Subject: Corded pool robot for our shops, design request

Hello,

We sell garden pools and accessories under our own brand, and a contract maker builds for us. Our customers want a robot that cleans the pool while they do something else. Please design a corded, tracked pool cleaning robot that cleans floor and walls. We plan on 20,000 a year.

It is for pools up to 32 m² and 0.5 to 3 m deep, with chlorinated water and full sun. Runs last up to three hours. It should drive at 8 m/min or more, pass at least 14 m³/h through its filter, hold back particles of 200 µm and store at least 4 litres of leaves and sand. It has to find its way round steps and ladders without help.

It must work with the supply box we already sell: 24 V DC, 200 W, limited to 8.3 A. The box has the timer and the off button. From the box to the robot runs our 15 m floating cable, 11 mm thick, with two cores of 1.5 mm².

People will lift it out with one hand, half full of water, and some will haul it in by the cable. Allow 150 N for each. A full filter weighs 15 N. They must be able to empty it without tools and without turning the robot over. The electrics have to meet IP68 at 3 m, and a 12 mm test finger must not reach any fast-moving part.

For shelf and carton, keep it within 480 x 480 mm and 420 mm high, cable entry included, and at most 9 kg without the cable.

The maker has the usual shops of the appliance trade: machining, sheet metal, welding, casting, plastics and rubber, wire goods, finishing and electronics assembly, with suppliers for motors, seals, bearings, textiles and fasteners.

Kind regards,
Product management, pool and garden

---

**What the pool and the carton ask**

Three loads shape the robot. In water it must press itself against a wall. Out of water it hangs from a hand or its cable with 150 N. In between, a pump sucks on its hull for hours. The supply leaves 8.3 A for everything. The 15 m cable has 0.35 ohm there and back, so at 6.3 A it loses 2.2 V.

**Basket, motors and brush in one row**

The filter has to lift out of the top, so nothing may stand over it. I put a basket at the rear, the motors ahead of it and a brush in the nose. Stacking the basket on the motors would shorten the robot, but the pump has to blow straight up to press it down, and basket and jet would need the same place. The basket holds about 6 litres (134 x 228 x 210 mm on average, less the inlet collar). Its walls are 180 µm mesh.

**One dry box for three motors**

A sealed motor in each side and a third for the pump would need three housings and leads between them. Instead, one PC-ABS box holds two gearmotors back to back, the control board and the pump motor, which stands in a tower on the cover. Only three shafts leave it, each through two lip seals. A 3 mm O-ring in a 2.3 mm groove is squeezed by 23%. At 3 m depth, 29 kPa on the outside presses the cover further shut.

**From two motors to tracks and brush**

Each track has its own motor, so the robot steers by speed difference. A 36 mm planetary gearmotor gives 0.9 N m at 110 rpm. The shaft lies 81 mm from the front axle, because the drive shares the box with the pump. A pair of 14 and 56 teeth at module 2 spans only 70 mm, so an idler of 20 teeth closes the distance. The wheel gets 0.9 x 4 x 0.87 = 3.1 N m at 27.5 rpm. The belt runs at its middle layer, radius 61.5 mm, which gives 10.6 m/min. The lugs' outer radius would suggest 11.4.

The brush could have a motor of its own, at the price of another sealed shaft. I drive each half from its front wheel: 48 inner teeth turn a gear of 14, so it makes 94 rpm and needs no seal. I estimate 0.4 N m per half in algae. That takes 0.4 x 48/14 = 1.4 N m at the wheel and leaves 1.7 N m, or 28 N of pull per track. The robot weighs about 3 N under water.

The pinion's teeth push with 0.9 / 0.014 / cos 20° = 68 N. A wet HDPE bush beside the pinion takes most of this, so the 698 bearing in the box carries little. The same bush reaches into the box and lines it up with the chassis. On the idler both tooth forces can add, to about 122 N at rated torque and twice that at peak, on a boss that stands on a wall of about 3 mm. Eight ribs spread that load.

**Tracks without a tensioner**

A sliding axle would collect sand. The TPU track is moulded 0.8% short and stretched over fixed wheels, to about 27 N in each run. A pull of 50 N shifts 25 N from one run to the other, so the slack run of a new track stays just taut. As TPU relaxes, and at higher pulls, the 9 mm teeth have to keep the mesh; that is to be tested.

**Suction through the whole hull**

Water enters under the floor between two soft blades, whose gates are 52 mm wide and 11 mm high for leaves. It passes a flap into the basket and out through all four mesh walls. A separate duct would need a jacket round the basket; the hull already is one, so I use it as the suction chamber. In return, its long joints must close to 0.3 mm or less.

The bulkhead behind the brush sees about 0.31 x 0.22 m x 1.8 kPa = 120 N with a clean basket, and perhaps five times that with a blinded one. Eight lugs on floor and deck stand behind it.

A direct-driven 70 mm impeller turns at 3,000 rpm in a duct with 0.9 mm tip clearance and blows upward. I expect 16 m³/h, or 14.5 at the 21.8 V behind the cable.

**Staying on a wall**

At 16 m³/h the jet pushes with 4.4 kg/s x 1.1 m/s = 5 N, at 14.5 with 4 N. The robot may therefore weigh only a few newtons in water. Two foam floats of over half a litre each sit under the deck, and two steel plates low in the chassis. Both help it to right itself, and the plates can be changed for trim. Holding 3 N with 4 N takes a friction of 0.75; if tests don't show it, the plates must be lighter.

**Hand and cable**

The handle is the shell's bar in front of a 214 mm wide slot in the nose. Two hollow pegs under the shell pass the pull to the bulkhead: 75 N on 24 mm² each is 3.1 MPa. The pegs stand in cross slots, so that moulding scatter across the robot doesn't jam them.

The cable enters through a bend-relief gland. Below it, two ribbed jaws in a taper of the deck hold the haul. Behind them the cable runs in a slack loop to a sealed plug on the motor box, so no pull reaches the plug while they grip.

**Materials and moulds**

At 20,000 a year nearly every piece is injection moulded, which asks for draft, even walls of about 2 to 3.5 mm and slides for side holes and undercuts. Outer covers are ASA for the sun, chassis and bulkhead ABS. Gears and wheels are acetal, which water lubricates; nylon would swell beyond the 0.3 mm backlash. Flat steel pieces are blanked, flaps, clip gaskets and meshes die-cut, and the idler pins cold headed. Motors, bearings, seals, plugs, the gland, two infrared sensors and screws are bought.

**Building and opening it**

The bearings go into the empty box by their outer rings; the gearmotor shafts then slide through them. The box is closed and leak-tested on the bench, and dropped into the chassis. The top is built aside, plugged in and screwed on from below. Brush, gears, wheels and tracks follow.

The owner presses a button, opens the lid to 100° and lifts the basket out. Two screws free the grille over the impeller.

**Check against the brief**

- Size: met, 429 mm over the brush fins, 428 mm over the wheel caps, 366 mm to the tip of the bend relief, within 480 x 480 x 420 mm.
- Mass: met, 8.1 kg of 9 kg.
- Supply: met in normal running: pump 4.4 A, tracks 1.8 A, electronics about 0.1 A, together 6.3 A of 8.3 A. With the tracks at their 3.6 A peak it is 8.1 A, too close for estimated currents; they have to be measured, and the peak capped on the board. A jammed pump can draw the full 8.3 A until its 90 °C cut-out opens.
- Speed: met, 10.6 m/min at 24 V and about 9.6 after the cable's loss, against 8.
- Flow: to be tested; 14.5 m³/h is an estimate, barely above 14. If it falls short, the blades need more pitch.
- Filter: 6 litres against 4, met; the 15 N basket hangs by its rim on the deck, and its handle's welds are to be tested. The mesh holds back 180 µm, but a little water reaches the hull past it, through the hull's joints. For that share the 200 µm target is missed. Before release the joints need soft gaskets; their grooves, and a squeeze that the screws can close without bowing the shell, have to be worked out, and the model still lacks them. Two 5 mm air vents in the deck and the slots for the track covers' clips would let in unfiltered water too. So each vent has a silicone flap that the suction draws shut, and a sponge rubber gasket is glued round each slot. Whether the hull then still fills and drains fast enough has to be tested.
- Emptying: met, no tools, robot upright.
- Test finger: met. Grille slots are 6.5 mm wide, and the gaps between the guard bars at the pump's inlet at most 10.2 mm, all under 12 mm.
- Handle, 150 N: the pegs' shear is low, 6.2 MPa even if one takes it all; their bending, the ledges and the rest of the path have to be worked out and tested.
- Cable, 150 N: the grip on the jacket is to be tested.
- IP68 at 3 m, work in 0.5 m of water, three-hour runs, coverage of 32 m², wall climbing, obstacle sensing, and chlorine and sun: to be tested.

Some weak spots stay open. With a blinded basket the bulkhead may bow by several millimetres; its 4 mm ribs must be deeper. Some hull gaps of 0.15 to 0.2 mm may close up in moulding and must then be corrected in the tools. At peak torque the idler's pin tilts by an estimated 2°, 0.24 mm over its teeth against 0.3 mm of backlash; the wall under its boss must be stiffer. Changing a brush sleeve means taking off tracks and front wheels.

design.py (build123d, millimetres) builds the pieces and their assembly, and ends with product, the parts list, where each made piece names the folder of its shop programs. Its other words: bodies: what moves as one, the first standing still; joins: how the copies of a body hold; joints: a tree, each at 0 in the pose drawn; after: joints that move first; holds_by: the pair that keeps a setting, or hand, or load; stops: copies that meet at the end of a range; couples: gears, screws, belts and cables; rolls: how it runs on the floor; springs: their two ends; cables: drawn only; order: each copy with the way it comes from, and how far; show: about six seconds of the product at work; comes_out: pulls right out; along: threaded on before the wire is fixed; slings: cloth or cord fast to two bodies; bends: pressed aside as the other moves; yearly: how many are made in a year; spec: the ratings, loads, sizes and flows of such a product; drives: what moves each axis. Part 1 of 3:

FILE: design.py
"""Corded, tracked pool cleaning robot. +x is the nose, -y its right side, the origin on the floor between the axles."""

from functools import cache
from math import acos, atan2, copysign, cos, degrees, dist, hypot, pi, radians, sin, sqrt, tan

from build123d import *


WALL = 3
DRAFT, FINE = 1, 0.6  # degrees: on walls; on ribs, bosses and bores
SEAM = 0.4  # gap between the outer mouldings
SHUT = 0.15  # gap in the joints of the hull, from which the pump sucks
SLIP = 0.2  # play where a spigot slides into a moulded bore
LEAD_IN = 0.5  # chamfer on shafts, spigots and bores
FAR = 300  # reach of a cut that goes right through
SIDES = (-1, 1)  # right, left
PILOT = {2.9: 2.3, 3.5: 2.8, 4.2: 3.3}  # holes and bosses for the tapping screws
CLEAR = {2.9: 3.2, 3.5: 3.8, 4.2: 4.5, 3: 3.4}
BOSS = {2.9: 6.5, 3.5: 7.5, 4.2: 9}

# Outer form, in level sections: height, tail, nose, half width, rear and front corner radius
SKIN = [(50, -203, 206, 187, 50, 40), (139, -197, 203, 183, 52, 42), (165, -194, 199, 181, 53, 43), (192, -190, 193, 178, 54, 45),
        (220, -186, 181, 175, 56, 50), (242, -182, 168, 172, 58, 55), (252, -179, 160, 166, 56, 57), (260, -174, 151, 155, 54, 57),
        (267, -166, 140, 139, 50, 55), (272, -157, 128, 119, 44, 50), (276, -143, 110, 88, 38, 42), (278, -95, 65, 36, 20, 20)]
BOW_TAIL, BOW_NOSE, BOW_SIDE, BOW_SPAN = 12, 4, 3, 180  # how far each face falls back from its middle, over that span
SILL_Z, DECK_Z = 176.5, 242  # lower and upper edge of the black band
BAND_TIP = [(112, SILL_Z), (130, 191), (104, DECK_Z)]
FIELD, CREASE_Z = 1.5, 224  # the band lies so far under the skin, and rises to the lid from a crease
LID_SEAM = [(32, DECK_Z), (43, 256), (47, 268)]
ARCH_R = 73  # wheel arches
BUMPER_Z, BUMPER_X = 137, 131
BUMPER_SEAM = [(BUMPER_X + 6, 157), (160, 153), (180, 146), (194, BUMPER_Z)]
MOUTH_HALF, MOUTH_Z, CHEEK_Y, CHEEK_Z = 148, 110, 163, 60
SCOOP_Z, SCOOP_CORNER = 146, (62, 42)
SCOOP_HALF = [(20, 136), (60, 136), (100, 137), (140, 143), (180, 154), (220, 166)]  # x, half width of the scoop and of the cover above it
SLOT_HALF, SLOT_X = 107, 183  # hand slot
HANDLE_VENTS, VENT_D = [(193, -71), (193, 0), (193, 71), (166, -129), (166, 129)], 4
LIP_Z, LIP_CORNER, LIP_VENT = 188, (18, 16), (63, 197)
COVER_WALL, COVER_PROUD, COVER_BEVEL = 3.5, 2.5, (8, 2)
DIP_Z, DIP_X, DIP_HALF, DIP_TILT = 266, -112, 105, 0.8  # the lid's sunk panel, which runs out at the seam
GRILLE = [(261, 142, 43, 63.3, 10, 44), (274, 133, 42, 63, 10.5, 43), (288, 118, 34, 48, 24, 34)]  # height, nose x and half width, widest half width, tail x and half width
GRILLE_WIDEST_X, GRILLE_SLOTS, GRILLE_PITCH, GRILLE_SLOT = 48, 8, 10, 6.5
ENTRY_X, ENTRY_Y, ENTRY_Z, ENTRY_D, ENTRY_T = 102, -96, 270, 46, 4  # seat and flange of the cable's gland
BUTTON_Z, BUTTON_H, BUTTON_W = 213, 24, (62, 46)
STRIP_X, STRIP_Z, STRIP_L, STRIP_H, STRIP_T = -80, 197.5, 112, 6, 1.8

# Running gear
WHEELBASE, AXLE_Z = 295, 66
AXLE_X = WHEELBASE / 2
TRACK_Y, TRACK_W, BELT_T, LUG_H = 165, 40, 3, 3
WHEEL_R = AXLE_Z - LUG_H - BELT_T
WHEEL_TEETH, RUN_TEETH, TOOTH_H = 26, 20, 9  # the track's inner teeth
TOOTH_W, NOTCH_W = (5.2, 2), (7.4, 5.8)  # a tooth's root and tip; mouth and floor of a wheel's notch, in which the tip swings in and out
TRACK_SPAN = WHEELBASE - 4  # as moulded: the wheels stretch a track by 0.8%, to 27 N in each run
WEB_Y, RIM_Y, WEB_T = 175, 202, 2.2  # a wheel's inner and outer face, and its web
AXLE_D, HUB_END_Y, AXLE_BOSS_Y, KEY_W, KEY_H = 24, 198, 180, 3, 7
CAP_R, CAP_H, CAP_FACE, CAP_WALL, CAP_SPOKES = 57, 12, 6.5, 2.4, (30, 150, 270)
STAR_R, STAR_TIP, STAR_WAIST, POCKET_R, POCKET_W = 52, 13, 33, 26, 15
CATCH_R, CATCH_Y, BARB, BARB_W = 37, 190, 0.8, 6  # the caps' snaps
GUARD_HALF, GUARD_H = 123, 8.5
GUARD_CLIPS, CLIP_W, CLIP_T = [(x, z) for x in (-36, 36) for z in (-36, 36)], 13, 2.2  # about the middle of a track
GASKET_W, GASKET_H, GASKET_T = 26, 9, 2  # round each clip's slot
MODULE, BACKLASH, GEAR_W, RING_W, GEAR_Y = 2, 0.3, 7, 8, 166.5
PINION_N, IDLER_N, RING_N, INNER_N, BRUSH_N = 14, 20, 56, 48, 14
BRUSH_R, BRUSH_Y, BRUSH_FINS, BRUSH_SLITS = 44, (7.5, 146), 20, 7
FIN_BEND = 1.8  # the floor bends every other fin so far: one row scrubs at a time, with 2.6 N, and the nose stays down under water
BRUSH_Z = BRUSH_R - FIN_BEND
BRUSH_X = AXLE_X + sqrt((MODULE * (INNER_N - BRUSH_N) / 2) ** 2 - (AXLE_Z - BRUSH_Z) ** 2)
CORE_D, CORE_RIB, CORE_KEY, CORE_BAYS, CORE_END_Y, BRUSH_PIN_L = 50, 2.6, 1.2, 6, 155.9, 50
HEX, HEX_Y = 12, 135  # a brush gear's hexagon, and its end in the brush
SHAFT_D, SHAFT_FLATS, FLATS_L = 8, 6, 12  # the motors' shafts
SHAFT_PLAY = 0.02  # a gearmotor's shaft is 8 f7, a sliding fit in the 698 bearing
JOURNAL_D, BUSH_BOSS_Y, BRUSH_BUSH_D, PINION_BUSH_D = 14, 164, 19, 22.3  # the hubs of pinion and brush gear, and their bushes
GEAR_PIN_D, GEAR_PIN_HEAD, GEAR_PIN_Y, INSERT_D = 8, (13, 1.5), (164.7, 173.8), 5

# Chassis
SIDE_Y, INSIDE_Y, FLOOR_Z, RIM_Z, TAIL_X, NOSE_X = 160, 156.4, 14, 144, -172, 190
FLOOR_TOP, FENDER_LIP = FLOOR_Z + WALL, 6
RIB_T, STUD_RIBS, STUD_RIB_L, STUD_RIB_END = 2.1, 8, 36, 1  # round the idler gear's boss
BULKHEAD_X, HOOD_R = 140, BRUSH_R + 3.5
HOOD_X = BRUSH_X - HOOD_R
BACKSTOP_Y, BACKSTOP_L, BACKSTOP_H, BACKSTOP_RAMP = (-100, -35, 35, 100), 30, 7, 1.4  # behind the bulkhead's foot and top edge
INTAKE_X, INTAKE_W, INTAKE_L, THROAT_Z = -50, 28, 190, 44
SCRAPER_X, SCRAPER_L, ROW_Y, GATE_Y, GATE_W = (-80, -20), 270, (-88, 0, 88), (-66, 0, 66), 52
FLAP_L, FLAP_W, FLAP_T, KEEPER_W, KEEPER_T, DRAIN_X = 206, 56, 2.5, 14, 1.5, -97
WEIGHT, WEIGHT_X, WEIGHT_Y, WEIGHT_PITCH, FLOOR_BOSS_Z = (100, 28, 4), 66, 137, 70, 28
SUPPORT_SCREW_X, FOOT_W, FOOT_T = (98, 114), 22, 3.8
SHELL_SCREWS, WELL_W = [(x, s * 154) for x in (-118, -59, 0) for s in SIDES], 16
HANDLE_PEGS, PEG_D, PEG_SLOT_L, LEDGE_Z, LEDGE_T = [(157, s * 122) for s in SIDES], 6.6, 8.4, 128, 3.4
BUMPER_SCREWS = [(192, y) for y in (-105, -35, 35, 105)]
BULKHEAD_SCREWS = [(HOOD_X - WALL / 2, 27), (BULKHEAD_X - WALL / 2, 114)]  # x, z
FRAME_SCREWS, SILL_END_X = [(x, s * 150) for x in (-100, 12) for s in SIDES], 28
COVER_SCREWS = [(x, s * 124) for x in (54, 110) for s in SIDES]
GRILLE_SCREWS, TOWER_Z, GRILLE_FEET, FEET_Z = [(30, s * 25) for s in SIDES], 266, [(122, s * 28) for s in SIDES], 260
CLAMP_D, CLAMP_L, CLAMP_EAR, CLAMP_BITE = (18.5, 15.5), 18, 14.5, 0.7  # the cable's anchorage
DECK_VENTS, DECK_VENT_D = [(BULKHEAD_X - 7, s * 75) for s in SIDES], 5  # let the air out of the hull, level or hanging by the handle
VENT_SCREW_X, VENT_FLAP_L, VENT_FLAP_W, VENT_FLAP_T = BULKHEAD_X - 21, 25, 12, 1  # the flap on each vent
EYE_Y, EYE_Z = 45, 168  # infrared sensors

# Sealed motor box and pump
PUMP_X, BOX_W, BOX_L, BOX_Z, BOX_TOP, BOX_CORNER, BOX_FLANGE = 68, 78, 242, 24, 112, 14, 13
CORD, GROOVE_W, GROOVE_H = 3, 3.9, 2.3
BOX_SCREWS = [(s * 47.5, y) for s in SIDES for y in range(-100, 101, 40)] + [(x, s * 129.5) for s in SIDES for x in (-22, 22)]
MOTOR_Z, MOTOR_Y, MOTOR_D, MOTOR_PCD, MOTOR_PILOT, MOTOR_SHAFT = 50, 111, 36, 28, 16, 45
MOTOR_TIP = MOTOR_Y + MOTOR_SHAFT
BRACKET_Z, SPIGOT_D, POST_X, POST_Y = MOTOR_Z - WALL / 2, 17, 26, 104
BEARING_D, BEARING_W, BEARING_RING, BEARING_Y, HOUSING_Y = 19, 6, 11.5, 123, 150  # 698, 8 x 19 x 6
SEAL_D, SEAL_W, SEAL_Y = 22, 7, BEARING_Y + BEARING_W + 0.2  # DIN 3760, 8 x 22 x 7
BOARD_W, BOARD_L, BOARD_T, BOARD_Z = 60, 150, 1.6, 78
BOARD_SCREWS = [(x, y) for x in (-25, 25) for y in (-46, 46)]
SOCKETS = {"supply": (0, -66), "pump": (0, 66), "motor": (-19, 62), "eye": (18, 60)}  # the last two on both sides
PUMP_Z, PUMP_D, PUMP_L, PUMP_PCD, PUMP_PILOT, PUMP_SHAFT = 200, 63, 92, 44, 22, 38
PUMP_STRAP, PUMP_STRAP_Y, PUMP_TAIL_D = (30, 98, 3), 42, 24
PUMP_STRAP_Z = PUMP_Z - PUMP_L - 0.8 * CORD  # the ring between motor and strap is squeezed by a fifth
DUCT_Z, DUCT_TOP, DUCT_R, DUCT_FEET_R, GUARD_BARS = 219, 274, 36, 29, 20
IMPELLER_Z, IMPELLER_R, BLADES, BLADE_SWEEP, BLADE_RISE, BLADE_T = 222, 35, 3, 100, 11, 2.4
SUPPLY_SOCKET, SENSOR_SOCKETS = (8, 92), [(24, s * 56) for s in SIDES]  # from the pump's axis
CABLE_D, LEAD_D = 11, 3.5

# Lid, latch and basket
HINGE_X, HINGE_Y, KNUCKLE_R, KNUCKLE_W, HINGE_PIN, HINGE_PIN_L, LID_OPEN = -183, 48, 4, 12, 3, 22, 100
FORK_Z, FORK_Y, FORK_X, LATCH_TRAVEL = 247, 50, 154, 5
FORK_SCREWS = [(x, s * FORK_Y) for x in (55, 105) for s in SIDES]
BOLT_X, BOLT_Y, BOLT_W, BOLT_H, BOLT_RAMP = 36, 71, 8, 6, 53
STRAP_DECK_X, STRAP_LID_X, STRAP_Y, STRAP_Z, STRAP_W, STRAP_T = -24, -8, 137, 252.5, 10, 1
BUFFER_X, BUFFER_Y, BUFFER_D, BUFFER_H, BUFFER_STEM = -166, 75, 8, 4, 4
BUTTON_BACK, BUTTON_SCREW_Y = 164, (-8, 8)
SPRING_X, SPRING_D, SPRING_WIRE, SPRING_FITTED, SPRING_FREE, SPRING_COILS = 114, 8, 0.6, 21, 30, 8
BASKET_X, BASKET_W, BASKET_L, BASKET_Z, BASKET_WALL, BASKET_DRAFT, BASKET_RIM, COLLAR_Z = -77, 146, 240, 32, 2.5, 2, 6, 66
HOLD_DOWNS, HOLD_DOWN = [(x, s * (BASKET_L / 2 + 4.5)) for x in (INTAKE_X, 2 * BASKET_X - INTAKE_X) for s in SIDES], (1.4, 8)  # the lid's ribs over the basket's rim
MESH_Z, MESH_T, MESH_W = (50, 232), 0.5, (204, 108)
FLOAT_L, FLOAT_W, FLOAT_Y, FLOAT_Z, FLOAT_SEAT_Z = 106, 53, 133, 124, 219


# ---------------------------------------------------------------- features that many pieces share

def slope(angle):
    return tan(radians(angle))


def polar(r, angle):
    return r * cos(radians(angle)), r * sin(radians(angle))


def block(x0, x1, y0, y1, z0, z1):
    (x0, x1), (y0, y1), (z0, z1) = sorted((x0, x1)), sorted((y0, y1)), sorted((z0, z1))
    return Solid.make_box(x1 - x0, y1 - y0, z1 - z0, Plane(origin=(x0, y0, z0)))


def post(at, way, d, length, draft=FINE):
    """A round boss or core pin: d across where it starts, narrowing by the draft along its way."""
    plane = Plane(origin=at, z_dir=way)
    return Solid.make_cone(d / 2, d / 2 - length * slope(draft), length, plane) if draft else Solid.make_cylinder(d / 2, length, plane)


def hole(at, way, d, length):
    return post(at, way, d, length, 0)


def pilot(at, way, screw, length):
    """The cored hole for a tapping screw."""
    return post(at, way, PILOT[screw] + 0.15, length)


def lead_in(at, way, d):
    """The chamfer at the mouth of a bore that runs that way."""
    return post(at, way, d + 2 * LEAD_IN, LEAD_IN + 0.2, 45)


def spigot(at, way, d, length, draft=FINE):
    """A post with a chamfer at its end."""
    shape = post(at, way, d, length, draft)
    return shape.chamfer(LEAD_IN, None, shape.faces().sort_by(Axis(at, way))[-1].edges())


def pad(at, w, l, r, height, draft=FINE, plane=Plane.XY):
    """A rounded rectangle, w by l where it starts, narrowing by the draft over its height (which may be negative)."""
    with BuildPart() as shape:
        for rise in (0, height):
            less = abs(rise) * slope(draft)
            with BuildSketch(plane.offset(at[2] + rise)), Locations(at[:2]):
                RectangleRounded(w - 2 * less, l - 2 * less, max(r - less, 0.2)) if r else Rectangle(w - 2 * less, l - 2 * less)
        loft(ruled=True)
    return shape.part.solid()


def outline(points, radii=()):
    """A face inside the points, with the corners in radii, (index, radius), rounded."""
    face = Face(Wire.make_polygon(points))
    for index, r in radii:
        face = face.fillet_2d(r, [face.vertices().sort_by_distance(points[index])[0]])
    return face


def across(face, y0=-FAR, y1=FAR):
    """A side view (x, z), drawn through from y0 to y1."""
    return Solid.extrude(Plane.XZ.offset(-y0) * face, (0, y1 - y0, 0))


def along(face, x0, x1):
    """A front view (y, z), drawn through from x0 to x1."""
    return Solid.extrude(Plane.YZ.offset(x0) * face, (x1 - x0, 0, 0))


def paired(*shapes):
    """Features of the left side, and their mirror images."""
    return [*shapes, *(shape.mirror(Plane.XZ) for shape in shapes)]


def flat_bore(d, flat, z0, length, draft=0):
    """A D-shaped bore or shaft end, its flat toward +x; with draft it widens downward."""
    x, z1 = flat - d / 2, z0 + length
    return post((0, 0, z1), DOWN, d, length, -draft) - across(outline([(x + length * slope(draft), z0), (d, z0), (d, z1), (x, z1)]), -d, d)


def two_flats(d, width, z0, length, draft=0):
    """The same with two flats, width apart."""
    shape = flat_bore(d, (d + width) / 2, z0, length, draft)
    return shape & (Rot(0, 0, 180) * shape)


def gear_face(teeth, thinner=BACKLASH / 2, tip=1, root=1.25):
    """Involute teeth of 20 degrees, one of them on +x."""
    pitch = MODULE * teeth / 2
    base, low, high = pitch * cos(radians(20)), pitch - root * MODULE, pitch + tip * MODULE
    start = max(base, low)

    def half(r):
        roll = acos(min(base / r, 1))
        return degrees((pi * MODULE / 2 - thinner) / (2 * pitch) + slope(20) - radians(20) - tan(roll) + roll)

    edges = []
    for k in range(teeth):
        middle = 360 * k / teeth
        rise, fall = ([polar(r, middle + way * half(r)) for r in (low, start, (start + high) / 2, high)] for way in SIDES)
        edges += [Edge.make_three_point_arc(*rise[1:]), Edge.make_line(rise[3], fall[3]), Edge.make_three_point_arc(*fall[:0:-1])]
        edges += [Edge.make_line(*flank[:2]) for flank in (rise, fall) if start > low]
        edges.append(Edge.make_line(fall[0], polar(low, middle + 360 / teeth - half(low))))
    return Face(Wire(edges))


UP, DOWN, AHEAD, ASTERN, LEFT, RIGHT = (0, 0, 1), (0, 0, -1), (1, 0, 0), (-1, 0, 0), (0, 1, 0), (0, -1, 0)

# The idler gear stands above the line from pinion to wheel; each gear is turned so that its teeth lie in its mate's gaps
TO_WHEEL, TO_PINION = MODULE * (RING_N + IDLER_N) / 2, MODULE * (IDLER_N + PINION_N) / 2
MOTOR_SPAN = dist((PUMP_X, MOTOR_Z), (AXLE_X, AXLE_Z))
IDLER_WAY = degrees(atan2(MOTOR_Z - AXLE_Z, PUMP_X - AXLE_X) - acos((TO_WHEEL**2 + MOTOR_SPAN**2 - TO_PINION**2) / (2 * TO_WHEEL * MOTOR_SPAN)))
IDLER_X, IDLER_Z = AXLE_X + polar(TO_WHEEL, IDLER_WAY)[0], AXLE_Z + polar(TO_WHEEL, IDLER_WAY)[1]
PINION_WAY, BRUSH_WAY = degrees(atan2(MOTOR_Z - IDLER_Z, PUMP_X - IDLER_X)), degrees(atan2(BRUSH_Z - AXLE_Z, BRUSH_X - AXLE_X))
IDLER_TURN = IDLER_WAY + 180 + 180 / IDLER_N + IDLER_WAY * RING_N / IDLER_N
PINION_TURN = PINION_WAY + 180 + 180 / PINION_N - (IDLER_TURN - PINION_WAY) * IDLER_N / PINION_N
BRUSH_TURN = BRUSH_WAY - BRUSH_WAY * INNER_N / BRUSH_N
REAR_TURN = 2 * 360 / WHEEL_TEETH


# ---------------------------------------------------------------- the outer form, from which the covers are cut

def even(rows, count):
    """Rows at even steps, on curves that pass through the given ones and never overshoot them."""
    steps = [hypot(b[0] - a[0], max(abs(v - u) for u, v in zip(a[1:4], b[1:4]))) for a, b in zip(rows, rows[1:])]
    rates = [[(v - u) / h for u, v in zip(a, b)] for a, b, h in zip(rows, rows[1:], steps)]
    slopes = [rates[0], *([2 * p * q / (p + q) if p * q > 0 else 0 for p, q in zip(a, b)] for a, b in zip(rates, rates[1:])), rates[-1]]
    out = []
    for i in range(count):
        s, k = i * sum(steps) / (count - 1), 0
        while k < len(steps) - 1 and s > steps[k]:
            s, k = s - steps[k], k + 1
        t, h = s / steps[k], steps[k]
        out.append([(1 + 2 * t) * (1 - t) ** 2 * a + t * (1 - t) ** 2 * h * p + t * t * (3 - 2 * t) * b + t * t * (t - 1) * h * q
                    for a, b, p, q in zip(rows[k], rows[k + 1], slopes[k], slopes[k + 1])])
    return out


def skin_poles(z, tail, nose, half, rear, front):
    """The poles of a section's left half, from the middle of the nose to the middle of the tail."""
    near, far = 0.55, 1.35
    run = (nose - far * front - tail - far * rear) / 3
    corner = lambda x, r, way: [(x, 0), (x, (half - far * r) / 3), (x, half - far * r), (x, half - near * r),
                                (x - way * near * r, half), (x - way * far * r, half), (x - way * (far * r + run), half)]
    middle, reach = (tail + nose) / 2, (nose - tail) / 2
    return [Vector(x - (x - middle) / reach * (BOW_NOSE if x > middle else BOW_TAIL) * (y / BOW_SPAN) ** 2,
                   y * (1 - BOW_SIDE / BOW_SPAN * ((x - middle) / BOW_SPAN) ** 2), z)
            for x, y in corner(nose, front, 1) + corner(tail, rear, -1)[::-1]]


@cache
def skin(depth=0):
    """The body as one solid, or the room that lies so far under its surface."""
    net, sections = [skin_poles(*row) for row in even(SKIN, 26)], []
    for i, row in enumerate(net):
        poles = []
        for j, pole in enumerate(row):
            k = 0 if j < 2 else len(row) - 1 if j > len(row) - 3 else j  # the two halves meet without a crease
            round_it = row[k + 1] - row[k - 1] if k == j and 0 < j < len(row) - 1 else Vector(0, 1 if k == 0 else -1, 0)
            out = round_it.cross(net[min(i + 1, len(net) - 1)][k] - net[max(i - 1, 0)][k]).normalized()
            out = Vector(out.X, out.Y, 0) if i == 0 else Vector(UP) if i == len(net) - 1 else out
            poles.append(pole - out * depth)
        knots = [0] * 3 + list(range(len(poles) - 2)) + [len(poles) - 3] * 3
        sections.append(Wire([Edge.make_bspline(side, knots, 3) for side in (poles, [Vector(p.X, -p.Y, p.Z) for p in poles[::-1]])]))
    return Solid.make_loft(sections)


def section_at(z, depth):
    """The outer form's level section, less depth all round."""
    _, tail, nose, half, rear, front = min(even(SKIN, 2000), key=lambda row: abs(row[0] - z))
    poles = skin_poles(z, tail + depth, nose - depth, half - depth, rear - depth, front - depth)
    knots = [0] * 3 + list(range(len(poles) - 2)) + [len(poles) - 3] * 3
    return Wire([Edge.make_bspline(side, knots, 3) for side in (poles, [Vector(p.X, -p.Y, p.Z) for p in poles[::-1]])])


@cache
def band_form(depth=0):
    """The black band's sunk surface as a solid, or the room that lies so far under it."""
    return Solid.make_loft([section_at(z, depth + sunk) for z, sunk in ((SILL_Z - 1, FIELD), (CREASE_Z, FIELD), (DECK_Z + 1, 0))], ruled=True)


def band_y(x, z):
    return max(point.Y for point, _ in band_form().find_intersection_points(Axis((x, 0, z), LEFT)))


@cache
def bay(floor, corner, wider=0):
    """A trough along the top and the nose, between the shell's two wings."""
    sections = []
    for x, half in SCOOP_HALF:
        half, z, (a, b) = half + wider, floor - wider, (corner[0] + wider, corner[1] + wider)
        wall = lambda s, height: Vector(x, s * (half + (height - DECK_Z) * slope(DRAFT)), height)
        edges = [Edge.make_line((x, a - half, z), (x, half - a, z)), Edge.make_line(wall(1, FAR), wall(-1, FAR))]
        for s in SIDES:
            edges.append(Edge.make_bezier((x, s * (half - a), z), (x, s * (half - 0.45 * a), z), wall(s, z + 0.45 * b), wall(s, z + b)))
            edges.append(Edge.make_line(wall(s, z + b), wall(s, FAR)))
        sections.append(Wire(edges))
    return Solid.make_loft(sections)


def arch(x, y0, y1, more=0):
    """Room for the track all round the wheel at x."""
    return hole((x, y0, AXLE_Z), LEFT, 2 * (ARCH_R + more), y1 - y0)


def under_bumper_seam(more=0):
    with BuildSketch() as side:
        with BuildLine():
            seam = [(x - more, z + more) for x, z in BUMPER_SEAM]
            Spline(*seam)
            Polyline(seam[-1], (FAR, BUMPER_Z + more), (FAR, 0), (BUMPER_X - more, 0), (BUMPER_X - more, AXLE_Z + ARCH_R), seam[0])
        make_face()
    return across(side.face())


def under_shell(more=0):
    """All that lies below the shell's lower edge."""
    nose = under_bumper_seam(more) - block(BULKHEAD_X, SLOT_X + 5, -MOUTH_HALF + 2, MOUTH_HALF - 2, LEDGE_Z - 1, FAR)  # the scoop reaches below the seam
    return block(-AXLE_X, BUMPER_X + 1, -FAR, FAR, 0, AXLE_Z + ARCH_R + more) + [arch(-AXLE_X, -FAR, FAR, more), block(-FAR, 0, -FAR, FAR, 0, 112), nose]


def band(more=0):
    """The black band, seen from the side."""
    (x0, z0), (x1, z1), (x2, z2) = BAND_TIP
    return outline([(-FAR, z0 - more), (x0 + more, z0 - more), (x1 + 1.3 * more, z1), (x2 + more, z2 + more), (-FAR, z2 + more)],
                   [(1, 25 + more), (2, 12 + more), (3, 14 + more)])


def behind_lid_seam(more=0, z=DECK_Z):
    seam = [(x + more, height) for x, height in LID_SEAM]
    foot = (seam[0][0] - (DECK_Z - z) * 0.8, z)
    return across(outline([(-FAR, z), foot, *seam[1:], (seam[-1][0], FAR), (-FAR, FAR)], [(2, 20), (3, 20)]))


def grille_form(more=0, lower=0):
    sections = []
    for z, nose, nose_half, half, tail, tail_half in GRILLE:
        side = [(nose + more, nose_half + more), (GRILLE_WIDEST_X, half + more), (tail - more, tail_half + more)]
        face = outline(side + [(x, -y) for x, y in side[::-1]], [(k, r + more) for k, r in enumerate((13, 8, 11, 11, 8, 13))])
        sections.append((Pos(0, 0, z - lower) * face).outer_wire())
    return Solid.make_loft(sections, ruled=True)


def button_face(more=0):
    low, high = BUTTON_Z - BUTTON_H / 2 - more, BUTTON_Z + BUTTON_H / 2 + more
    wide, narrow = BUTTON_W[0] / 2 + 1.4 * more, BUTTON_W[1] / 2 + 0.7 * more
    return outline([(-wide, low), (wide, low), (narrow, high), (-narrow, high)], [(k, 6 + more) for k in range(4)])


@cache
def strip_place(s):
    """The floor of a strip's recess: along the side's chord, leaning with it, z outward."""
    ends = [band_y(STRIP_X + way * STRIP_L / 2, STRIP_Z) for way in SIDES]
    low, high = (band_y(STRIP_X, STRIP_Z + way * STRIP_H / 2) for way in SIDES)
    turn, lean = round(degrees(atan2(ends[1] - ends[0], STRIP_L)), 1), round(degrees(atan2(low - high, STRIP_H)), 1)
    return Pos(STRIP_X, s * (round(sum(ends) / 2, 1) - 0.5), STRIP_Z) * Rot(0, 0, s * turn + 90 + 90 * s) * Rot(90 - lean, 0, 0)


# ---------------------------------------------------------------- shell, bumper, frame, covers

def band_opening():
    return across(band(SEAM / 2))


def hand_slot(more=0, height=50, draft=DRAFT):
    return pad((SLOT_X - 40, 0, LEDGE_Z), 80 + 2 * more, 2 * (SLOT_HALF + more), 24 + more, height, -draft)


def make_shell():
    sill = SILL_Z - SEAM / 2
    with BuildPart() as room:
        add(skin(WALL))
        add(bay(SCOOP_Z, SCOOP_CORNER, WALL) & across(outline([(BULKHEAD_X + 2, LEDGE_Z), (FAR, LEDGE_Z), (FAR, FAR), (BULKHEAD_X + 0.2, FAR)])), mode=Mode.SUBTRACT)  # wall of the scoop
        with BuildSketch(Plane.XY.offset(sill - WALL)):  # sill under the frame
            with Locations((SILL_END_X, 0)):
                Rectangle(FAR, 2 * FAR, align=(Align.MAX, Align.CENTER))
            RectangleRounded(2 * 163, 2 * 143, 25, mode=Mode.SUBTRACT)
        extrude(amount=2 * WALL, mode=Mode.SUBTRACT)
        add([post((x, y, RIM_Z), UP, BOSS[4.2], sill - RIM_Z - 1, -FINE) for x, y in SHELL_SCREWS], mode=Mode.SUBTRACT)
        add([post((x, y, LEDGE_Z), UP, BOSS[4.2], 32, -FINE) for x, y in HANDLE_PEGS], mode=Mode.SUBTRACT)
    with BuildPart() as shell:
        add(skin())
        add(room.part, mode=Mode.SUBTRACT)
        add(bay(SCOOP_Z, SCOOP_CORNER), mode=Mode.SUBTRACT)
        add(band_opening(), mode=Mode.SUBTRACT)
        add(behind_lid_seam(0, DECK_Z - 2), mode=Mode.SUBTRACT)
        add(under_shell(), mode=Mode.SUBTRACT)
        add((hand_slot(2.2, 30, 2) & block(BULKHEAD_X + 5, FAR, -FAR, FAR, 0, FAR)) - bay(SCOOP_Z, SCOOP_CORNER, WALL / 2))  # the slot's collar
        add(Pos(0, 0, -1) * hand_slot(), mode=Mode.SUBTRACT)
        add([post((x, y, BUMPER_Z - SEAM), UP, BOSS[2.9], 8, -FINE) for x, y in BUMPER_SCREWS])
        add([pilot((x, y, BUMPER_Z - SEAM), UP, 2.9, 7.7) for x, y in BUMPER_SCREWS], mode=Mode.SUBTRACT)
        add([core for x, y in SHELL_SCREWS for core in (pilot((x, y, RIM_Z), UP, 4.2, 15), post((x, y, sill), DOWN, 5, sill - RIM_Z - 17))], mode=Mode.SUBTRACT)
        add([spigot((x, y, LEDGE_Z), DOWN, PEG_D, 4.5) for x, y in HANDLE_PEGS])  # they hand the handle's load to the bulkhead
        add([post((x, y, LEDGE_Z - 4.5), UP, 3.6, 35) - bay(SCOOP_Z, SCOOP_CORNER, 2.4) for x, y in HANDLE_PEGS], mode=Mode.SUBTRACT)
        add([hole((x, y, sill), DOWN, CLEAR[4.2], WALL) for x, y in FRAME_SCREWS], mode=Mode.SUBTRACT)
        add(handle_vents(), mode=Mode.SUBTRACT)
    return shell.part


def handle_vents():
    return [hole((x, y, BUMPER_Z), UP, VENT_D, 25) for x, y in HANDLE_VENTS]


def under_bumper(more=0):
    """The mouth for the brush, the wheel arches and all below the cheeks."""
    lean = (MOUTH_Z - CHEEK_Z) * slope(DRAFT)
    mouth = outline([(-MOUTH_HALF - 2 * lean - more, 10), (MOUTH_HALF + 2 * lean + more, 10), (MOUTH_HALF + more, MOUTH_Z + more), (-MOUTH_HALF - more, MOUTH_Z + more)], [(2, 14), (3, 14)])
    beside = along(outline([(CHEEK_Y - lean - more, 10), (FAR, 10), (FAR, RIM_Z), (CHEEK_Y + lean - more, RIM_Z)]), 0, FAR)
    over_track = (arch(AXLE_X, 0, FAR, more) + block(0, AXLE_X, 0, FAR, 0, AXLE_Z + ARCH_R + more)) & beside
    return block(0, FAR, -FAR, FAR, 0, CHEEK_Z + more) + [along(mouth, 0, FAR), *paired(*over_track.solids())]


def make_bumper():
    top = BUMPER_Z - SEAM
    with BuildPart() as bumper:
        add(skin())
        add(skin(WALL) - pad((SLOT_X + 23.5, 0, top - 2.5), 40, 240, 8, 5, 0), mode=Mode.SUBTRACT)  # with a flange under the handle
        add(under_bumper_seam(-SEAM), mode=Mode.INTERSECT)
        add(under_bumper(), mode=Mode.SUBTRACT)
        add(block(SLOT_X, BUMPER_SEAM[-1][0] + 1, -125, 125, top, FAR), mode=Mode.SUBTRACT)
        add([hole((x, y, top), DOWN, CLEAR[2.9], WALL) for x, y in BUMPER_SCREWS], mode=Mode.SUBTRACT)
    return bumper.part


def knuckle(y0, y1, z0, z1):
    """An eye of the lid's hinge, with its web to the rear wall."""
    return hole((HINGE_X, y0, DECK_Z), LEFT, 2 * KNUCKLE_R, y1 - y0) + block(HINGE_X, HINGE_X + KNUCKLE_R + 0.5, y0, y1, z0, z1)


def knuckle_room(y0, y1):
    return paired(hole((HINGE_X, y0, DECK_Z), LEFT, 2 * (KNUCKLE_R + SEAM), y1 - y0))


def strip_recesses():
    with BuildSketch() as slot:
        SlotOverall(STRIP_L + 0.4, STRIP_H + 0.4)
    return [strip_place(s) * Solid.extrude_taper(slot.face(), (0, 0, 3), -8) for s in SIDES]


def seated_band(more=0):
    """The band in the shell's opening: it stands on the sill, so that no water passes under it."""
    return across(Pos(0, -SEAM / 4) * band(SEAM / 4 + more))


def clamp_seat(more=0):
    """The taper in the deck, into which the cable's jaws are drawn."""
    return Solid.make_cone(CLAMP_D[0] / 2 + more, CLAMP_D[1] / 2 + more, CLAMP_L, Plane(origin=(ENTRY_X, ENTRY_Y, DECK_Z - WALL)))


def clamp_screws():
    return [(ENTRY_X + way * CLAMP_EAR, ENTRY_Y) for way in SIDES]


def backstops(x, z, height):
    """Lugs on floor and deck, against which the pump's suction draws the bulkhead, whose front is at x; a ramp leads its edge in."""
    with BuildPart() as lugs:
        add([pad((x - WALL - 2 * SHUT - RIB_T / 2, y, z), RIB_T, BACKSTOP_L, 0, height) for y in BACKSTOP_Y])
        tips = lugs.edges().filter_by(Axis.Y).group_by(Axis.Z)[-1 if height > 0 else 0]
        chamfer(tips.group_by(Axis.X)[-1], BACKSTOP_RAMP)
    return lugs.solids()


def make_frame():
    """The black band, and the deck under lid and cover that carries basket, latch, grille and the cable's anchorage."""
    under, sill, collar = DECK_Z - WALL, SILL_Z - SEAM / 2, DUCT_Z + 2.5 + 2 * SHUT
    with BuildPart() as frame:
        add(band_form() & seated_band())
        add(band_form(WALL) & block(-FAR, FAR, -FAR, FAR, 0, under), mode=Mode.SUBTRACT)
        add(skin(WALL + 2 * SHUT) & block(0, BULKHEAD_X, -FAR, FAR, under, DECK_Z))  # deck
        add(pad((BASKET_X, 0, under - 1), BASKET_W + 2, BASKET_L + 2, 11, 5, 0), mode=Mode.SUBTRACT)
        add(strip_recesses(), mode=Mode.SUBTRACT)
        add(backstops(BULKHEAD_X, under, -BACKSTOP_H))
        # bosses that hang from the deck, and a collar that shuts on the duct's flange
        add([post((x, y, sill), UP, BOSS[4.2], under - sill, -FINE) for x, y in FRAME_SCREWS])
        add([post((x, y, FLOAT_SEAT_Z), UP, BOSS[4.2], under - FLOAT_SEAT_Z, -FINE) for x, y in COVER_SCREWS])
        add([post((STRAP_DECK_X, s * STRAP_Y, under), DOWN, BOSS[3.5], 8.5) for s in SIDES])
        add([post((VENT_SCREW_X, y, under), DOWN, BOSS[3.5], 8.5) for _, y in DECK_VENTS])
        add(post((PUMP_X, 0, collar), UP, 2 * (DUCT_R + 6.2), under - collar, -FINE))
        add([post((PUMP_X, 0, collar), UP, 2 * (DUCT_R + 3.8), DECK_Z - collar), lead_in((PUMP_X, 0, collar), UP, 2 * (DUCT_R + 3.8))], mode=Mode.SUBTRACT)
        # towers for the grille, rails and guides for the latch fork, seat for its spring
        add([post((x, y, DECK_Z), UP, BOSS[3.5] + 1, z - DECK_Z) for spots, z in ((GRILLE_SCREWS, TOWER_Z), (GRILLE_FEET, FEET_Z)) for x, y in spots])
        add([pad((80, s * FORK_Y, DECK_Z), 104, 2, 0, FORK_Z - DECK_Z) for s in SIDES])
        add([post((x, y, DECK_Z), UP, BOSS[2.9], FORK_Z + WALL + 0.3 - DECK_Z) for x, y in FORK_SCREWS])
        add(pad((SPRING_X + 2, 0, DECK_Z), 9, SPRING_D + 5, 1, 11))
        add(pad((SPRING_X + 10, 0, FORK_Z + WALL / 2 - SPRING_D / 2), 20, SPRING_D + 0.4, 0, 12, -FINE), mode=Mode.SUBTRACT)
        # socket, bosses and rib of the cable's anchorage
        add([clamp_seat(2.6), pad((ENTRY_X, ENTRY_Y - 4, DECK_Z), 2.4, 76, 0, 9), *(post((x, y, DECK_Z), UP, BOSS[3.5] + 0.5, 11) for x, y in clamp_screws())])
        add([clamp_seat(), *(pilot((x, y, under), UP, 3.5, 11.5) for x, y in clamp_screws())], mode=Mode.SUBTRACT)
        add(knuckle_room(HINGE_Y - KNUCKLE_W - SEAM, HINGE_Y), mode=Mode.SUBTRACT)
        add(paired(knuckle(HINGE_Y, HINGE_Y + KNUCKLE_W, DECK_Z - KNUCKLE_R - 1, DECK_Z - SEAM / 2)))
        add(hinge_holes(HINGE_PIN) + paired(lead_in((HINGE_X, HINGE_Y + KNUCKLE_W, DECK_Z), RIGHT, HINGE_PIN)), mode=Mode.SUBTRACT)
        add([pilot((x, y, sill), UP, 4.2, 16) for x, y in FRAME_SCREWS], mode=Mode.SUBTRACT)
        add([post((x, y, DECK_Z), DOWN, 6, DECK_Z - sill - 18.5) for x, y in FRAME_SCREWS], mode=Mode.SUBTRACT)
        add([post((x, y, under), UP, 4.2, TOWER_Z - under - 14.5) for x, y in GRILLE_SCREWS] + [post((x, y, under), UP, 4.2, FEET_Z - under - 2.5) for x, y in GRILLE_FEET], mode=Mode.SUBTRACT)
        add(deck_holes(), mode=Mode.SUBTRACT)
    return frame.part


def hinge_holes(d):
    """Blind in the lid's eye, so that a pin can't wander inward."""
    return paired(hole((HINGE_X, HINGE_Y + KNUCKLE_W, DECK_Z), RIGHT, d, HINGE_PIN_L + 0.5))


def deck_holes():
    return ([post((x, y, DECK_Z), DOWN, CLEAR[4.2] + 0.5, DECK_Z - FLOAT_SEAT_Z) for x, y in COVER_SCREWS]
            + [pilot((x, y, TOWER_Z), DOWN, 3.5, 12) for x, y in GRILLE_SCREWS]
            + [pilot((x, y, FORK_Z + WALL + 0.3), DOWN, 2.9, 9.3) for x, y in FORK_SCREWS]
            + [post((x, y, DECK_Z), DOWN, DECK_VENT_D, WALL) for x, y in DECK_VENTS]
            + [pilot((VENT_SCREW_X, y, DECK_Z), DOWN, 3.5, 9) for _, y in DECK_VENTS]
            + paired(pilot((STRAP_DECK_X, STRAP_Y, DECK_Z), DOWN, 3.5, 9), hole((BUFFER_X, BUFFER_Y, DECK_Z), DOWN, BUFFER_STEM, WALL)))


def cover_windows():
    return [along(button_face(SEAM / 2), 168, FAR), *(hole((180, s * LIP_VENT[0], LIP_VENT[1]), AHEAD, VENT_D, FAR - 180) for s in SIDES)]


def cover_form(depth=0):
    return Pos(COVER_PROUD, 0, 0) * skin(depth)


def make_front_cover():
    entry = (ENTRY_X, ENTRY_Y, ENTRY_Z)
    with BuildPart() as room:
        add(cover_form(COVER_WALL))
        add([post((x, y, DECK_Z), UP, BOSS[4.2], 35, -FINE) for x, y in COVER_SCREWS], mode=Mode.SUBTRACT)
        add(post((ENTRY_X, ENTRY_Y, ENTRY_Z - WALL), UP, ENTRY_D + 5, 12, -10), mode=Mode.SUBTRACT)
        add(post((ENTRY_X, ENTRY_Y, ENTRY_Z - WALL), DOWN, ENTRY_D - 8, 12, -10))  # flat for the locknut
    with BuildPart() as cover:
        add(cover_form() & bay(LIP_Z, LIP_CORNER, -SEAM))
        show = cover.faces().filter_by(lambda face: face.geom_type != GeomType.PLANE).sort_by(Axis.Z)[-2:]
        rim = show.edges().filter_by(lambda edge: abs(edge.center().Y) > SCOOP_HALF[0][1] or edge.center().Z < LIP_Z + 1).filter_by(lambda edge: edge.center().X > SLOT_X / 2)
        chamfer(rim, *COVER_BEVEL)
        add(post(entry, DOWN, ENTRY_D - 1, 10, -5))  # level seat for the cable's flange
        add(post(entry, UP, ENTRY_D + 0.6, 10, -10), mode=Mode.SUBTRACT)
        add(room.part, mode=Mode.SUBTRACT)
        add(block(-FAR, LID_SEAM[-1][0] + SEAM / 2, -FAR, FAR, 0, FAR), mode=Mode.SUBTRACT)
        add(grille_form(SEAM), mode=Mode.SUBTRACT)
        add(cover_windows(), mode=Mode.SUBTRACT)
        add([pilot((x, y, DECK_Z), UP, 4.2, 30) & cover_form(2.4) for x, y in COVER_SCREWS], mode=Mode.SUBTRACT)
        with Locations(entry):
            Hole(10.2, WALL + 1)  # M20 gland
    return cover.part


@cache
def lid_dip():
    seam = (LID_SEAM[-1][0], 0, SKIN[-1][0])
    panel = Pos(0, 0, -SEAM) * skin().rotate(Axis(seam, RIGHT), DIP_TILT)
    return pad((0, 0, DIP_Z), -2 * DIP_X, 2 * DIP_HALF, 8, 16, -80) - panel


def lid_eyes():
    return [block(BOLT_X - WALL - 1, FAR, s * (BOLT_Y - BOLT_W / 2 - 0.5), s * (BOLT_Y + BOLT_W / 2 + 0.5), FORK_Z - 0.2, FORK_Z + BOLT_H + 0.6) for s in SIDES]

def make_lid():
    rim, pressed = DECK_Z + SEAM, DECK_Z + 0.75 * BUFFER_H
    fence = (BASKET_W + 2 * BASKET_RIM + 3, BASKET_L + 2 * BASKET_RIM + 3)
    with BuildPart() as room:
        add(skin(WALL) - Pos(0, 0, -WALL) * lid_dip())
        # a fence round the basket keeps the dirt in, a slit in it lets the air out, and two eyes take the latch's bolts
        slit = pad((BASKET_X + fence[0] / 2, 0, DECK_Z), 10, 2, 0, 40)
        add(pad((BASKET_X, 0, DECK_Z), fence[0] + 3, fence[1] + 3, 18.5, 40, -FINE) - [pad((BASKET_X, 0, DECK_Z), *fence, 17, 40), slit], mode=Mode.SUBTRACT)
        # ribs on the fence hold the basket, which weighs nothing under water, down on the throat's seal
        add([pad((x, y, DECK_Z + WALL + SHUT), *HOLD_DOWN, 0, 35, -FINE) for x, y in HOLD_DOWNS], mode=Mode.SUBTRACT)
        # bosses for the straps, and posts that squeeze the buffers
        add(paired(post((STRAP_LID_X, STRAP_Y, STRAP_Z), UP, BOSS[3.5], 25, -FINE), post((BUFFER_X, BUFFER_Y, pressed), UP, BUFFER_D - 1, 30, -FINE)), mode=Mode.SUBTRACT)
        add([pad((BOLT_X - WALL / 2, s * BOLT_Y, DECK_Z), WALL - 0.6, BOLT_W + 8, 0, 40, -FINE) for s in SIDES], mode=Mode.SUBTRACT)
        add([pad((HINGE_X + 12, s * (HINGE_Y - y), DECK_Z), 25, 1.8, 0, 40, -FINE) for s in SIDES for y in (2, KNUCKLE_W - 2)], mode=Mode.SUBTRACT)  # ribs from hinge to fence
    with BuildPart() as lid:
        add(skin())
        add(lid_dip(), mode=Mode.SUBTRACT)
        add(room.part, mode=Mode.SUBTRACT)
        add(behind_lid_seam(-SEAM, rim) + block(BASKET_X - fence[0] / 2 - 3.5, BOLT_X + 1, -fence[1] / 2 - 3.5, fence[1] / 2 + 3.5, DECK_Z, FAR), mode=Mode.INTERSECT)  # fence and eyes reach down to the deck
        add(grille_form(2 * SEAM), mode=Mode.SUBTRACT)
        add(lid_eyes(), mode=Mode.SUBTRACT)
        y0, y1 = HINGE_Y - KNUCKLE_W, HINGE_Y - SEAM
        add(knuckle_room(y1, HINGE_Y + KNUCKLE_W + SEAM), mode=Mode.SUBTRACT)
        add(paired(knuckle(y0, y1, rim, DECK_Z + KNUCKLE_R + 1)))
        add([pilot((STRAP_LID_X, s * STRAP_Y, STRAP_Z), UP, 3.5, 9) for s in SIDES], mode=Mode.SUBTRACT)
        add([post((BUFFER_X, s * BUFFER_Y, pressed), UP, 3.4, 12) for s in SIDES], mode=Mode.SUBTRACT)
        add(hinge_holes(HINGE_PIN + 0.4), mode=Mode.SUBTRACT)
    return lid.part


def grille_slots():
    top, nose, _, _, tail, _ = GRILLE[-1]
    rows = [(k - (GRILLE_SLOTS - 1) / 2) * GRILLE_PITCH for k in range(GRILLE_SLOTS)]
    ends = [(tail + 12, nose - 28) if abs(y) > 30 else (tail + 6, nose - 2) if abs(y) > 20 else (tail + 3, nose + 3) for y in rows]
    return [pad(((x0 + x1) / 2, y, top), x1 - x0, GRILLE_SLOT, 2, -9, 2) for y, (x0, x1) in zip(rows, ends)]


def grille_wells():
    return [post((x, y, TOWER_Z + 2.5), UP, 7.4, 20, -FINE) for x, y in GRILLE_SCREWS]


def make_grille():
    """Its nose hooks under the front cover. With the lid open and two screws out it slides aft and lifts off, and the impeller lies open."""
    legs = [post((x, y, z), UP, d, 30, -FINE) for spots, z, d in ((GRILLE_SCREWS, TOWER_Z, 10.6), (GRILLE_FEET, FEET_Z, BOSS[2.9])) for x, y in spots]
    with BuildPart() as grille:
        add(grille_form())
        fillet(grille.faces().sort_by(Axis.Z)[-1].edges(), 4)
        add(grille_form(-2.2, WALL), mode=Mode.SUBTRACT)
        add([leg & grille_form(-1, 1.5) for leg in legs])
        add(grille_slots(), mode=Mode.SUBTRACT)
        add(grille_wells() + [hole((x, y, TOWER_Z), UP, CLEAR[3.5], WALL) for x, y in GRILLE_SCREWS], mode=Mode.SUBTRACT)
        add([post((x, y, FEET_Z), UP, 2.7, 30) & grille_form(-1.8, 2.4) for x, y in GRILLE_FEET], mode=Mode.SUBTRACT)
    return grille.part


def make_button():
    prism = lambda start, end, x0, x1: Solid.make_loft([(Plane.YZ.offset(x) * button_face(more)).outer_wire() for more, x in ((start, x0), (end, x1))], ruled=True)
    before = lambda shift: across(outline([(190 + shift, 199), (168 + shift, 227), (FAR, 227), (FAR, 199)]))  # the sloping floor of the finger dish
    with BuildPart() as button:
        add(prism(-0.1, -0.5, BUTTON_BACK, 196) & skin())
        add(prism(-2.6, -1.4, 168, 196) & before(0), mode=Mode.SUBTRACT)
        add(prism(-2.1, -2.5, BUTTON_BACK, 196) - before(-WALL), mode=Mode.SUBTRACT)
        add([post((FORK_X, y, BUTTON_Z), AHEAD, BOSS[2.9], 30, -FINE) - before(-1) for y in BUTTON_SCREW_Y])
        add([pilot((FORK_X, y, BUTTON_Z), AHEAD, 2.9, 22) for y in BUTTON_SCREW_Y], mode=Mode.SUBTRACT)
    return button.part


def fork_holes():
    return [hole((FORK_X - WALL - 0.2, y, BUTTON_Z), AHEAD, CLEAR[2.9], 2 * WALL) for y in BUTTON_SCREW_Y]


def make_latch_fork():
    """Runs round the duct, from the button to the lid's eyes."""
    bar = SPRING_X + SPRING_FITTED
    with BuildPart() as fork:
        with BuildSketch(Plane.XY.offset(FORK_Z)):
            side = [(FORK_X, FORK_Y + 8), (26, FORK_Y + 8), (26, BOLT_Y - BOLT_W / 2), (BOLT_X, BOLT_Y - BOLT_W / 2), (BOLT_X, BOLT_Y + BOLT_W / 2),
                    (16, BOLT_Y + BOLT_W / 2), (16, FORK_Y - 8), (bar, FORK_Y - 8), (bar, 2.2), (bar - 6, 2.2)]
            add(outline(side + [(x, -y) for x, y in side[::-1]], [(k, r) for i, r in ((0, 10), (1, 2), (5, 4), (6, 4), (7, 4)) for k in (i, -1 - i)]))
            with Locations([(x + LATCH_TRAVEL / 2, y) for x, y in FORK_SCREWS]):
                RectangleRounded(BOSS[2.9] + LATCH_TRAVEL, BOSS[2.9] + 0.4, 3, mode=Mode.SUBTRACT)
        extrude(amount=WALL)
        add(pad((FORK_X - 10, 0, FORK_Z + WALL), WALL, FORK_Y, 0, BOLT_H - WALL))  # rib on the cross bar
        add([pad((BOLT_X - 8, s * BOLT_Y, FORK_Z + WALL), 16, WALL, 0, BOLT_H - WALL) for s in SIDES])
        ramp = outline([(BOLT_X - BOLT_H / slope(BOLT_RAMP), FORK_Z + 0.6 + BOLT_H), (BOLT_X, FORK_Z + 0.6), (BOLT_X, FORK_Z + 0.6 + BOLT_H)])  # the closing lid pushes the bolts back
        add(paired(across(ramp, BOLT_Y - BOLT_W, BOLT_Y + BOLT_W)), mode=Mode.SUBTRACT)
        apron = [(FORK_Y - 2, FORK_Z), (FORK_Y - 3, FORK_Z - 8), (14, BUTTON_Z - 7)]  # reaches down to the button
        add(pad((FORK_X - 1, 0, FORK_Z), 2 * WALL - 1.3, 2 * FORK_Y, 0, BUTTON_Z - 7 - FORK_Z) & along(outline(apron + [(-y, z) for y, z in apron[::-1]]), 0, FAR))
        add([pad((85.5, s * (FORK_Y + y), FORK_Z), 131 - 10 * (y > 0), 2.2, 0, -4.5) for s in SIDES for y in (-6.7, 6.7)])  # ribs under the prongs
        add(pad((FORK_X - 4.5, 0, FORK_Z), 6, 2.4, 0, BUTTON_Z - 5 - FORK_Z))
        add([block(FORK_X, FAR, -FAR, FAR, 0, FAR), *fork_holes()], mode=Mode.SUBTRACT)
    return fork.part


def make_latch_spring():
    """Holds the bolts in with 3 N, five times the latch's weight; drawn as its envelope."""
    with BuildPart() as spring:
        with BuildSketch():
            Circle(SPRING_D / 2)
            Circle(SPRING_D / 2 - SPRING_WIRE, mode=Mode.SUBTRACT)
        extrude(amount=SPRING_FITTED)
    return spring.part


def make_cable_flange():
    with BuildPart() as flange:
        with BuildSketch(Plane.XZ):
            add(outline([(10.2, 0), (ENTRY_D / 2, 0), (ENTRY_D / 2 - 0.5, ENTRY_T - 1), (16, ENTRY_T), (10.4, ENTRY_T)], [(2, 2)]))
        revolve(axis=Axis.Z)
    return flange.part


def make_cable_clamp():
    """One of two ribbed jaws that bite the cable's jacket; a haul on the cable wedges them tighter. z = 0 under the deck."""
    bore, (wide, narrow) = CABLE_D / 2 + 0.1, (d / 2 for d in CLAMP_D)
    ribs = [spot for z in range(14, 0, -4) for spot in ((bore, z + 1), (bore - CLAMP_BITE, z + 0.3), (bore - CLAMP_BITE, z - 0.3), (bore, z - 1))]
    with BuildPart() as jaw:
        with BuildSketch(Plane.XZ):
            add(outline([(bore, -WALL - 0.3), (wide, -WALL), (wide, 0), (narrow + 0.05, CLAMP_L - 0.6), (bore, CLAMP_L - 0.3), *ribs]))
        revolve(axis=Axis.Z)
        add(block(-FAR, 0.3, -FAR, FAR, -FAR, FAR), mode=Mode.SUBTRACT)
        add(pad((0, -WALL / 2, bore + 1), 11, WALL, 0, CLAMP_EAR + 4 - bore, plane=Plane.YZ))  # ear
        add(pad((0, -WALL / 2, CLAMP_EAR - CLEAR[3.5] / 2), CLEAR[3.5], 2 * WALL, 0, 10, -FINE, Plane.YZ), mode=Mode.SUBTRACT)
    return jaw.part


def make_light_strip():
    """Cyan trim without a lamp, glued into the band; z = 0 on the floor of its recess."""
    with BuildPart() as strip:
        with BuildSketch():
            SlotOverall(STRIP_L, STRIP_H)
        extrude(amount=STRIP_T, taper=DRAFT)
        fillet(strip.faces().sort_by(Axis.Z)[-1].edges(), 0.6)
    return strip.part


def make_float():
    """Closed-cell foam under the deck, built about its screws, y outward. It leaves 3 N of weight under water, which the jet can hold on a wall."""
    top, pitch = DECK_Z - WALL, COVER_SCREWS[2][0] - COVER_SCREWS[0][0]
    with BuildPart() as foam:
        add(pad((0, FLOAT_Y - COVER_SCREWS[1][1], top), FLOAT_L, FLOAT_W, 15, FLOAT_Z - top, 1.5))
        fillet(foam.faces().sort_by(Axis.Z)[0].edges(), 4)
        add([post((s * pitch / 2, 0, top), DOWN, BOSS[4.2] + 1.4, top - FLOAT_SEAT_Z, 1.5) for s in SIDES], mode=Mode.SUBTRACT)
        add([post((s * pitch / 2, 0, FLOAT_SEAT_Z), DOWN, 13, FLOAT_SEAT_Z - FLOAT_Z, -1) for s in SIDES], mode=Mode.SUBTRACT)
    return foam.part


# ---------------------------------------------------------------- chassis and what lies on its floor

def screw_wells(more=0):
    """Channels up the side walls, through which a driver reaches the shell's screws inside the tracks."""
    return [pad((x, y + copysign(10, y), FLOOR_Z), WELL_W + 2 * more, 34 + 2 * more, 4 + more, RIM_Z - WALL + more - FLOOR_Z) for x, y in SHELL_SCREWS]


def chassis_room():
    wide = INSIDE_Y + (FAR - FLOOR_TOP) * slope(FINE)
    side = outline([(TAIL_X + 4 + WALL, FLOOR_TOP), (HOOD_X, FLOOR_TOP), (HOOD_X, 0), (FAR, 0), (FAR, FAR), (TAIL_X - 4.8 + WALL, FAR)], [(0, 17)])
    front = outline([(-INSIDE_Y + 0.18, 0), (INSIDE_Y - 0.18, 0), (wide, FAR), (-wide, FAR)])
    return (across(side) & along(front, -FAR, FAR)) - screw_wells(WALL)


def inside_y(z):
    return INSIDE_Y + (z - FLOOR_TOP) * slope(FINE)


def floor_screws():
    """Tapping screws that go up into the floor's bosses."""
    return [(x, y) for x in (*SCRAPER_X, DRAIN_X) for y in ROW_Y]


def weight_screws():
    return [(WEIGHT_X + way * WEIGHT_PITCH / 2, s * WEIGHT_Y) for s in SIDES for way in SIDES]


def bush_seats():
    """x, z and diameter of the bushes for brush gear and pinion."""
    return [(BRUSH_X, BRUSH_Z, BRUSH_BUSH_D), (PUMP_X, MOTOR_Z, PINION_BUSH_D)]


def intake_bore():
    return pad((INTAKE_X, 0, FLOOR_Z), INTAKE_W + 1, INTAKE_L + 1, 5, THROAT_Z - FLOOR_Z)


def side_cuts():
    """Holes and slots in the left wall."""
    through = lambda x, z, d: hole((x, INSIDE_Y - 1, z), LEFT, d, 15)
    cuts = [pilot((x, AXLE_BOSS_Y, AXLE_Z), RIGHT, 4.2, AXLE_BOSS_Y - SIDE_Y) for x in (-AXLE_X, AXLE_X)]
    for x, z, d in bush_seats():  # each with a keyway
        cuts += [post((x, BUSH_BOSS_Y, z), RIGHT, d + SLIP, BUSH_BOSS_Y - INSIDE_Y + 1), pad((x + d / 2, z, -BUSH_BOSS_Y), 8, KEY_W + 0.2, 0, 3.5, plane=Plane.XZ)]
    cuts += [through(IDLER_X, IDLER_Z, INSERT_D), hole((IDLER_X, GEAR_PIN_Y[0], IDLER_Z), LEFT, GEAR_PIN_D + SLIP / 2, 5), *(through(x, z, CLEAR[4.2]) for x, z in BULKHEAD_SCREWS)]
    for x, z in GUARD_CLIPS:  # a slot for each clip of the track cover, with a tooth on its inner edge
        way = 1 if z > 0 else -1
        low = AXLE_Z + z - way * (CLIP_T / 2 + 0.1)
        tooth = along(outline([(INSIDE_Y - 1, low), (SIDE_Y, low), (SIDE_Y - 1.6, low + way * BARB), (INSIDE_Y - 1, low + way * BARB)]), x - BARB_W / 2, x + BARB_W / 2)
        cuts.append(block(x - CLIP_W / 2 - 0.2, x + CLIP_W / 2 + 0.2, INSIDE_Y - 1, SIDE_Y, low, low + way * (CLIP_T + BARB + 0.4)) - tooth)
    return cuts


def fender():
    """Shuts the hull over the tracks; its lip stands up inside the shell."""
    low, top, end = RIM_Z - WALL, RIM_Z + FENDER_LIP, BULKHEAD_X - WALL - SHUT
    half = [(SIDE_Y, low), (SIDE_Y + 40, low + 40 * slope(FINE)), (SIDE_Y + 40, top)]
    inside = Solid.make_loft([section_at(RIM_Z, 2 * WALL), Pos(0, 0, FENDER_LIP + 1) * section_at(RIM_Z, 2 * WALL - 0.1)], ruled=True)
    ahead = across(outline([(end, RIM_Z), (FAR, RIM_Z), (FAR, top + 1), (end - 0.1, top + 1)]))
    return (skin(WALL + SHUT) & along(outline(half + [(-y, z) for y, z in half[::-1]]), -FAR, BULKHEAD_X)) - inside - ahead


def stud_ribs():
    """Spread the teeth's load from the idler gear's boss over the left wall and into the pinion's boss; they fall away under the gear."""
    height, root, hub = GEAR_Y - 0.3 - SIDE_Y, GEAR_PIN_D / 2 + LEAD_IN, GEAR_PIN_HEAD[0] / 2
    side = outline([(0, 0), (STUD_RIB_L, 0), (STUD_RIB_L, STUD_RIB_END), (hub, height), (0, height)])
    rib = pad(((root + STUD_RIB_L) / 2, 0, 0), STUD_RIB_L - root, RIB_T, 0, height) & across(side)
    with BuildPart() as ribs, PolarLocations(0, STUD_RIBS, -PINION_WAY):
        add(rib)
    return Plane(origin=(IDLER_X, SIDE_Y, IDLER_Z), x_dir=AHEAD, z_dir=LEFT) * ribs.part


def make_chassis():
    """An open tub between the tracks."""
    outward = lambda x, z, d, y, draft=FINE: post((x, y, z), RIGHT, d, y - SIDE_Y, -draft)
    with BuildPart() as side:  # what stands on the left wall
        for x in (-AXLE_X, AXLE_X):
            add(outward(x, AXLE_Z, AXLE_D + 6, WEB_Y - 0.3) - [outward(x, AXLE_Z, AXLE_D + SLIP, WEB_Y, -FINE), lead_in((x, WEB_Y - 0.3, AXLE_Z), RIGHT, AXLE_D + SLIP)])
            add([outward(x, AXLE_Z, BOSS[4.2], AXLE_BOSS_Y - 0.2), pad((x, AXLE_Z, -SIDE_Y), AXLE_D + 2, KEY_W, 0, -KEY_H, plane=Plane.XZ)])  # the boss ends short, so that the disc clamps the bush
        add([outward(x, z, d + 5, BUSH_BOSS_Y) for x, z, d in bush_seats()])
        add([outward(IDLER_X, IDLER_Z, GEAR_PIN_D + 3.5, GEAR_Y - 0.3), stud_ribs()])
    with BuildPart() as chassis:
        add(across(outline([(TAIL_X + 4, FLOOR_Z), (NOSE_X, FLOOR_Z), (NOSE_X - 2, 124), (NOSE_X - 18, RIM_Z), (TAIL_X + 0.3, RIM_Z)],
                           [(0, 20), (1, 14), (2, 8)]), -SIDE_Y, SIDE_Y))
        add(fender())
        add(chassis_room(), mode=Mode.SUBTRACT)
        add(screw_wells(), mode=Mode.SUBTRACT)
        add(paired(*side.solids()))
        add(paired(*side_cuts()), mode=Mode.SUBTRACT)
        add(throat())
        add(backstops(HOOD_X, FLOOR_TOP, BACKSTOP_H))
        add([post((x, y, FLOOR_TOP), UP, BOSS[3.5] + 0.3, FLOOR_BOSS_Z - FLOOR_TOP) for x, y in floor_screws() + weight_screws()])
        add([post((x, 0, FLOOR_TOP), UP, BOSS[3.5], BOX_Z - 1 - FLOOR_TOP) for x in SUPPORT_SCREW_X])
        add([intake_bore(), *(pilot((x, y, FLOOR_BOSS_Z), DOWN, 3.5, FLOOR_BOSS_Z - FLOOR_TOP) for x, y in weight_screws())], mode=Mode.SUBTRACT)
        with BuildSketch(Plane.XY.offset(FLOOR_Z)):
            with Locations((DRAIN_X - 28, 0)), GridLocations(0, 24, 1, 8):
                RectangleRounded(30, 19, 3)  # drain
            with Locations(floor_screws() + [(x, 0) for x in SUPPORT_SCREW_X]):
                Circle(PILOT[3.5] / 2)
            with Locations(box_posts()):
                Circle(CLEAR[4.2] / 2 + 0.25)  # the pinions' bushes, not these screws, place the motor box
        extrude(amount=FLOOR_BOSS_Z, mode=Mode.SUBTRACT)
        add([hole((x, y, RIM_Z), DOWN, CLEAR[4.2], WALL) for x, y in SHELL_SCREWS], mode=Mode.SUBTRACT)
    return chassis.part
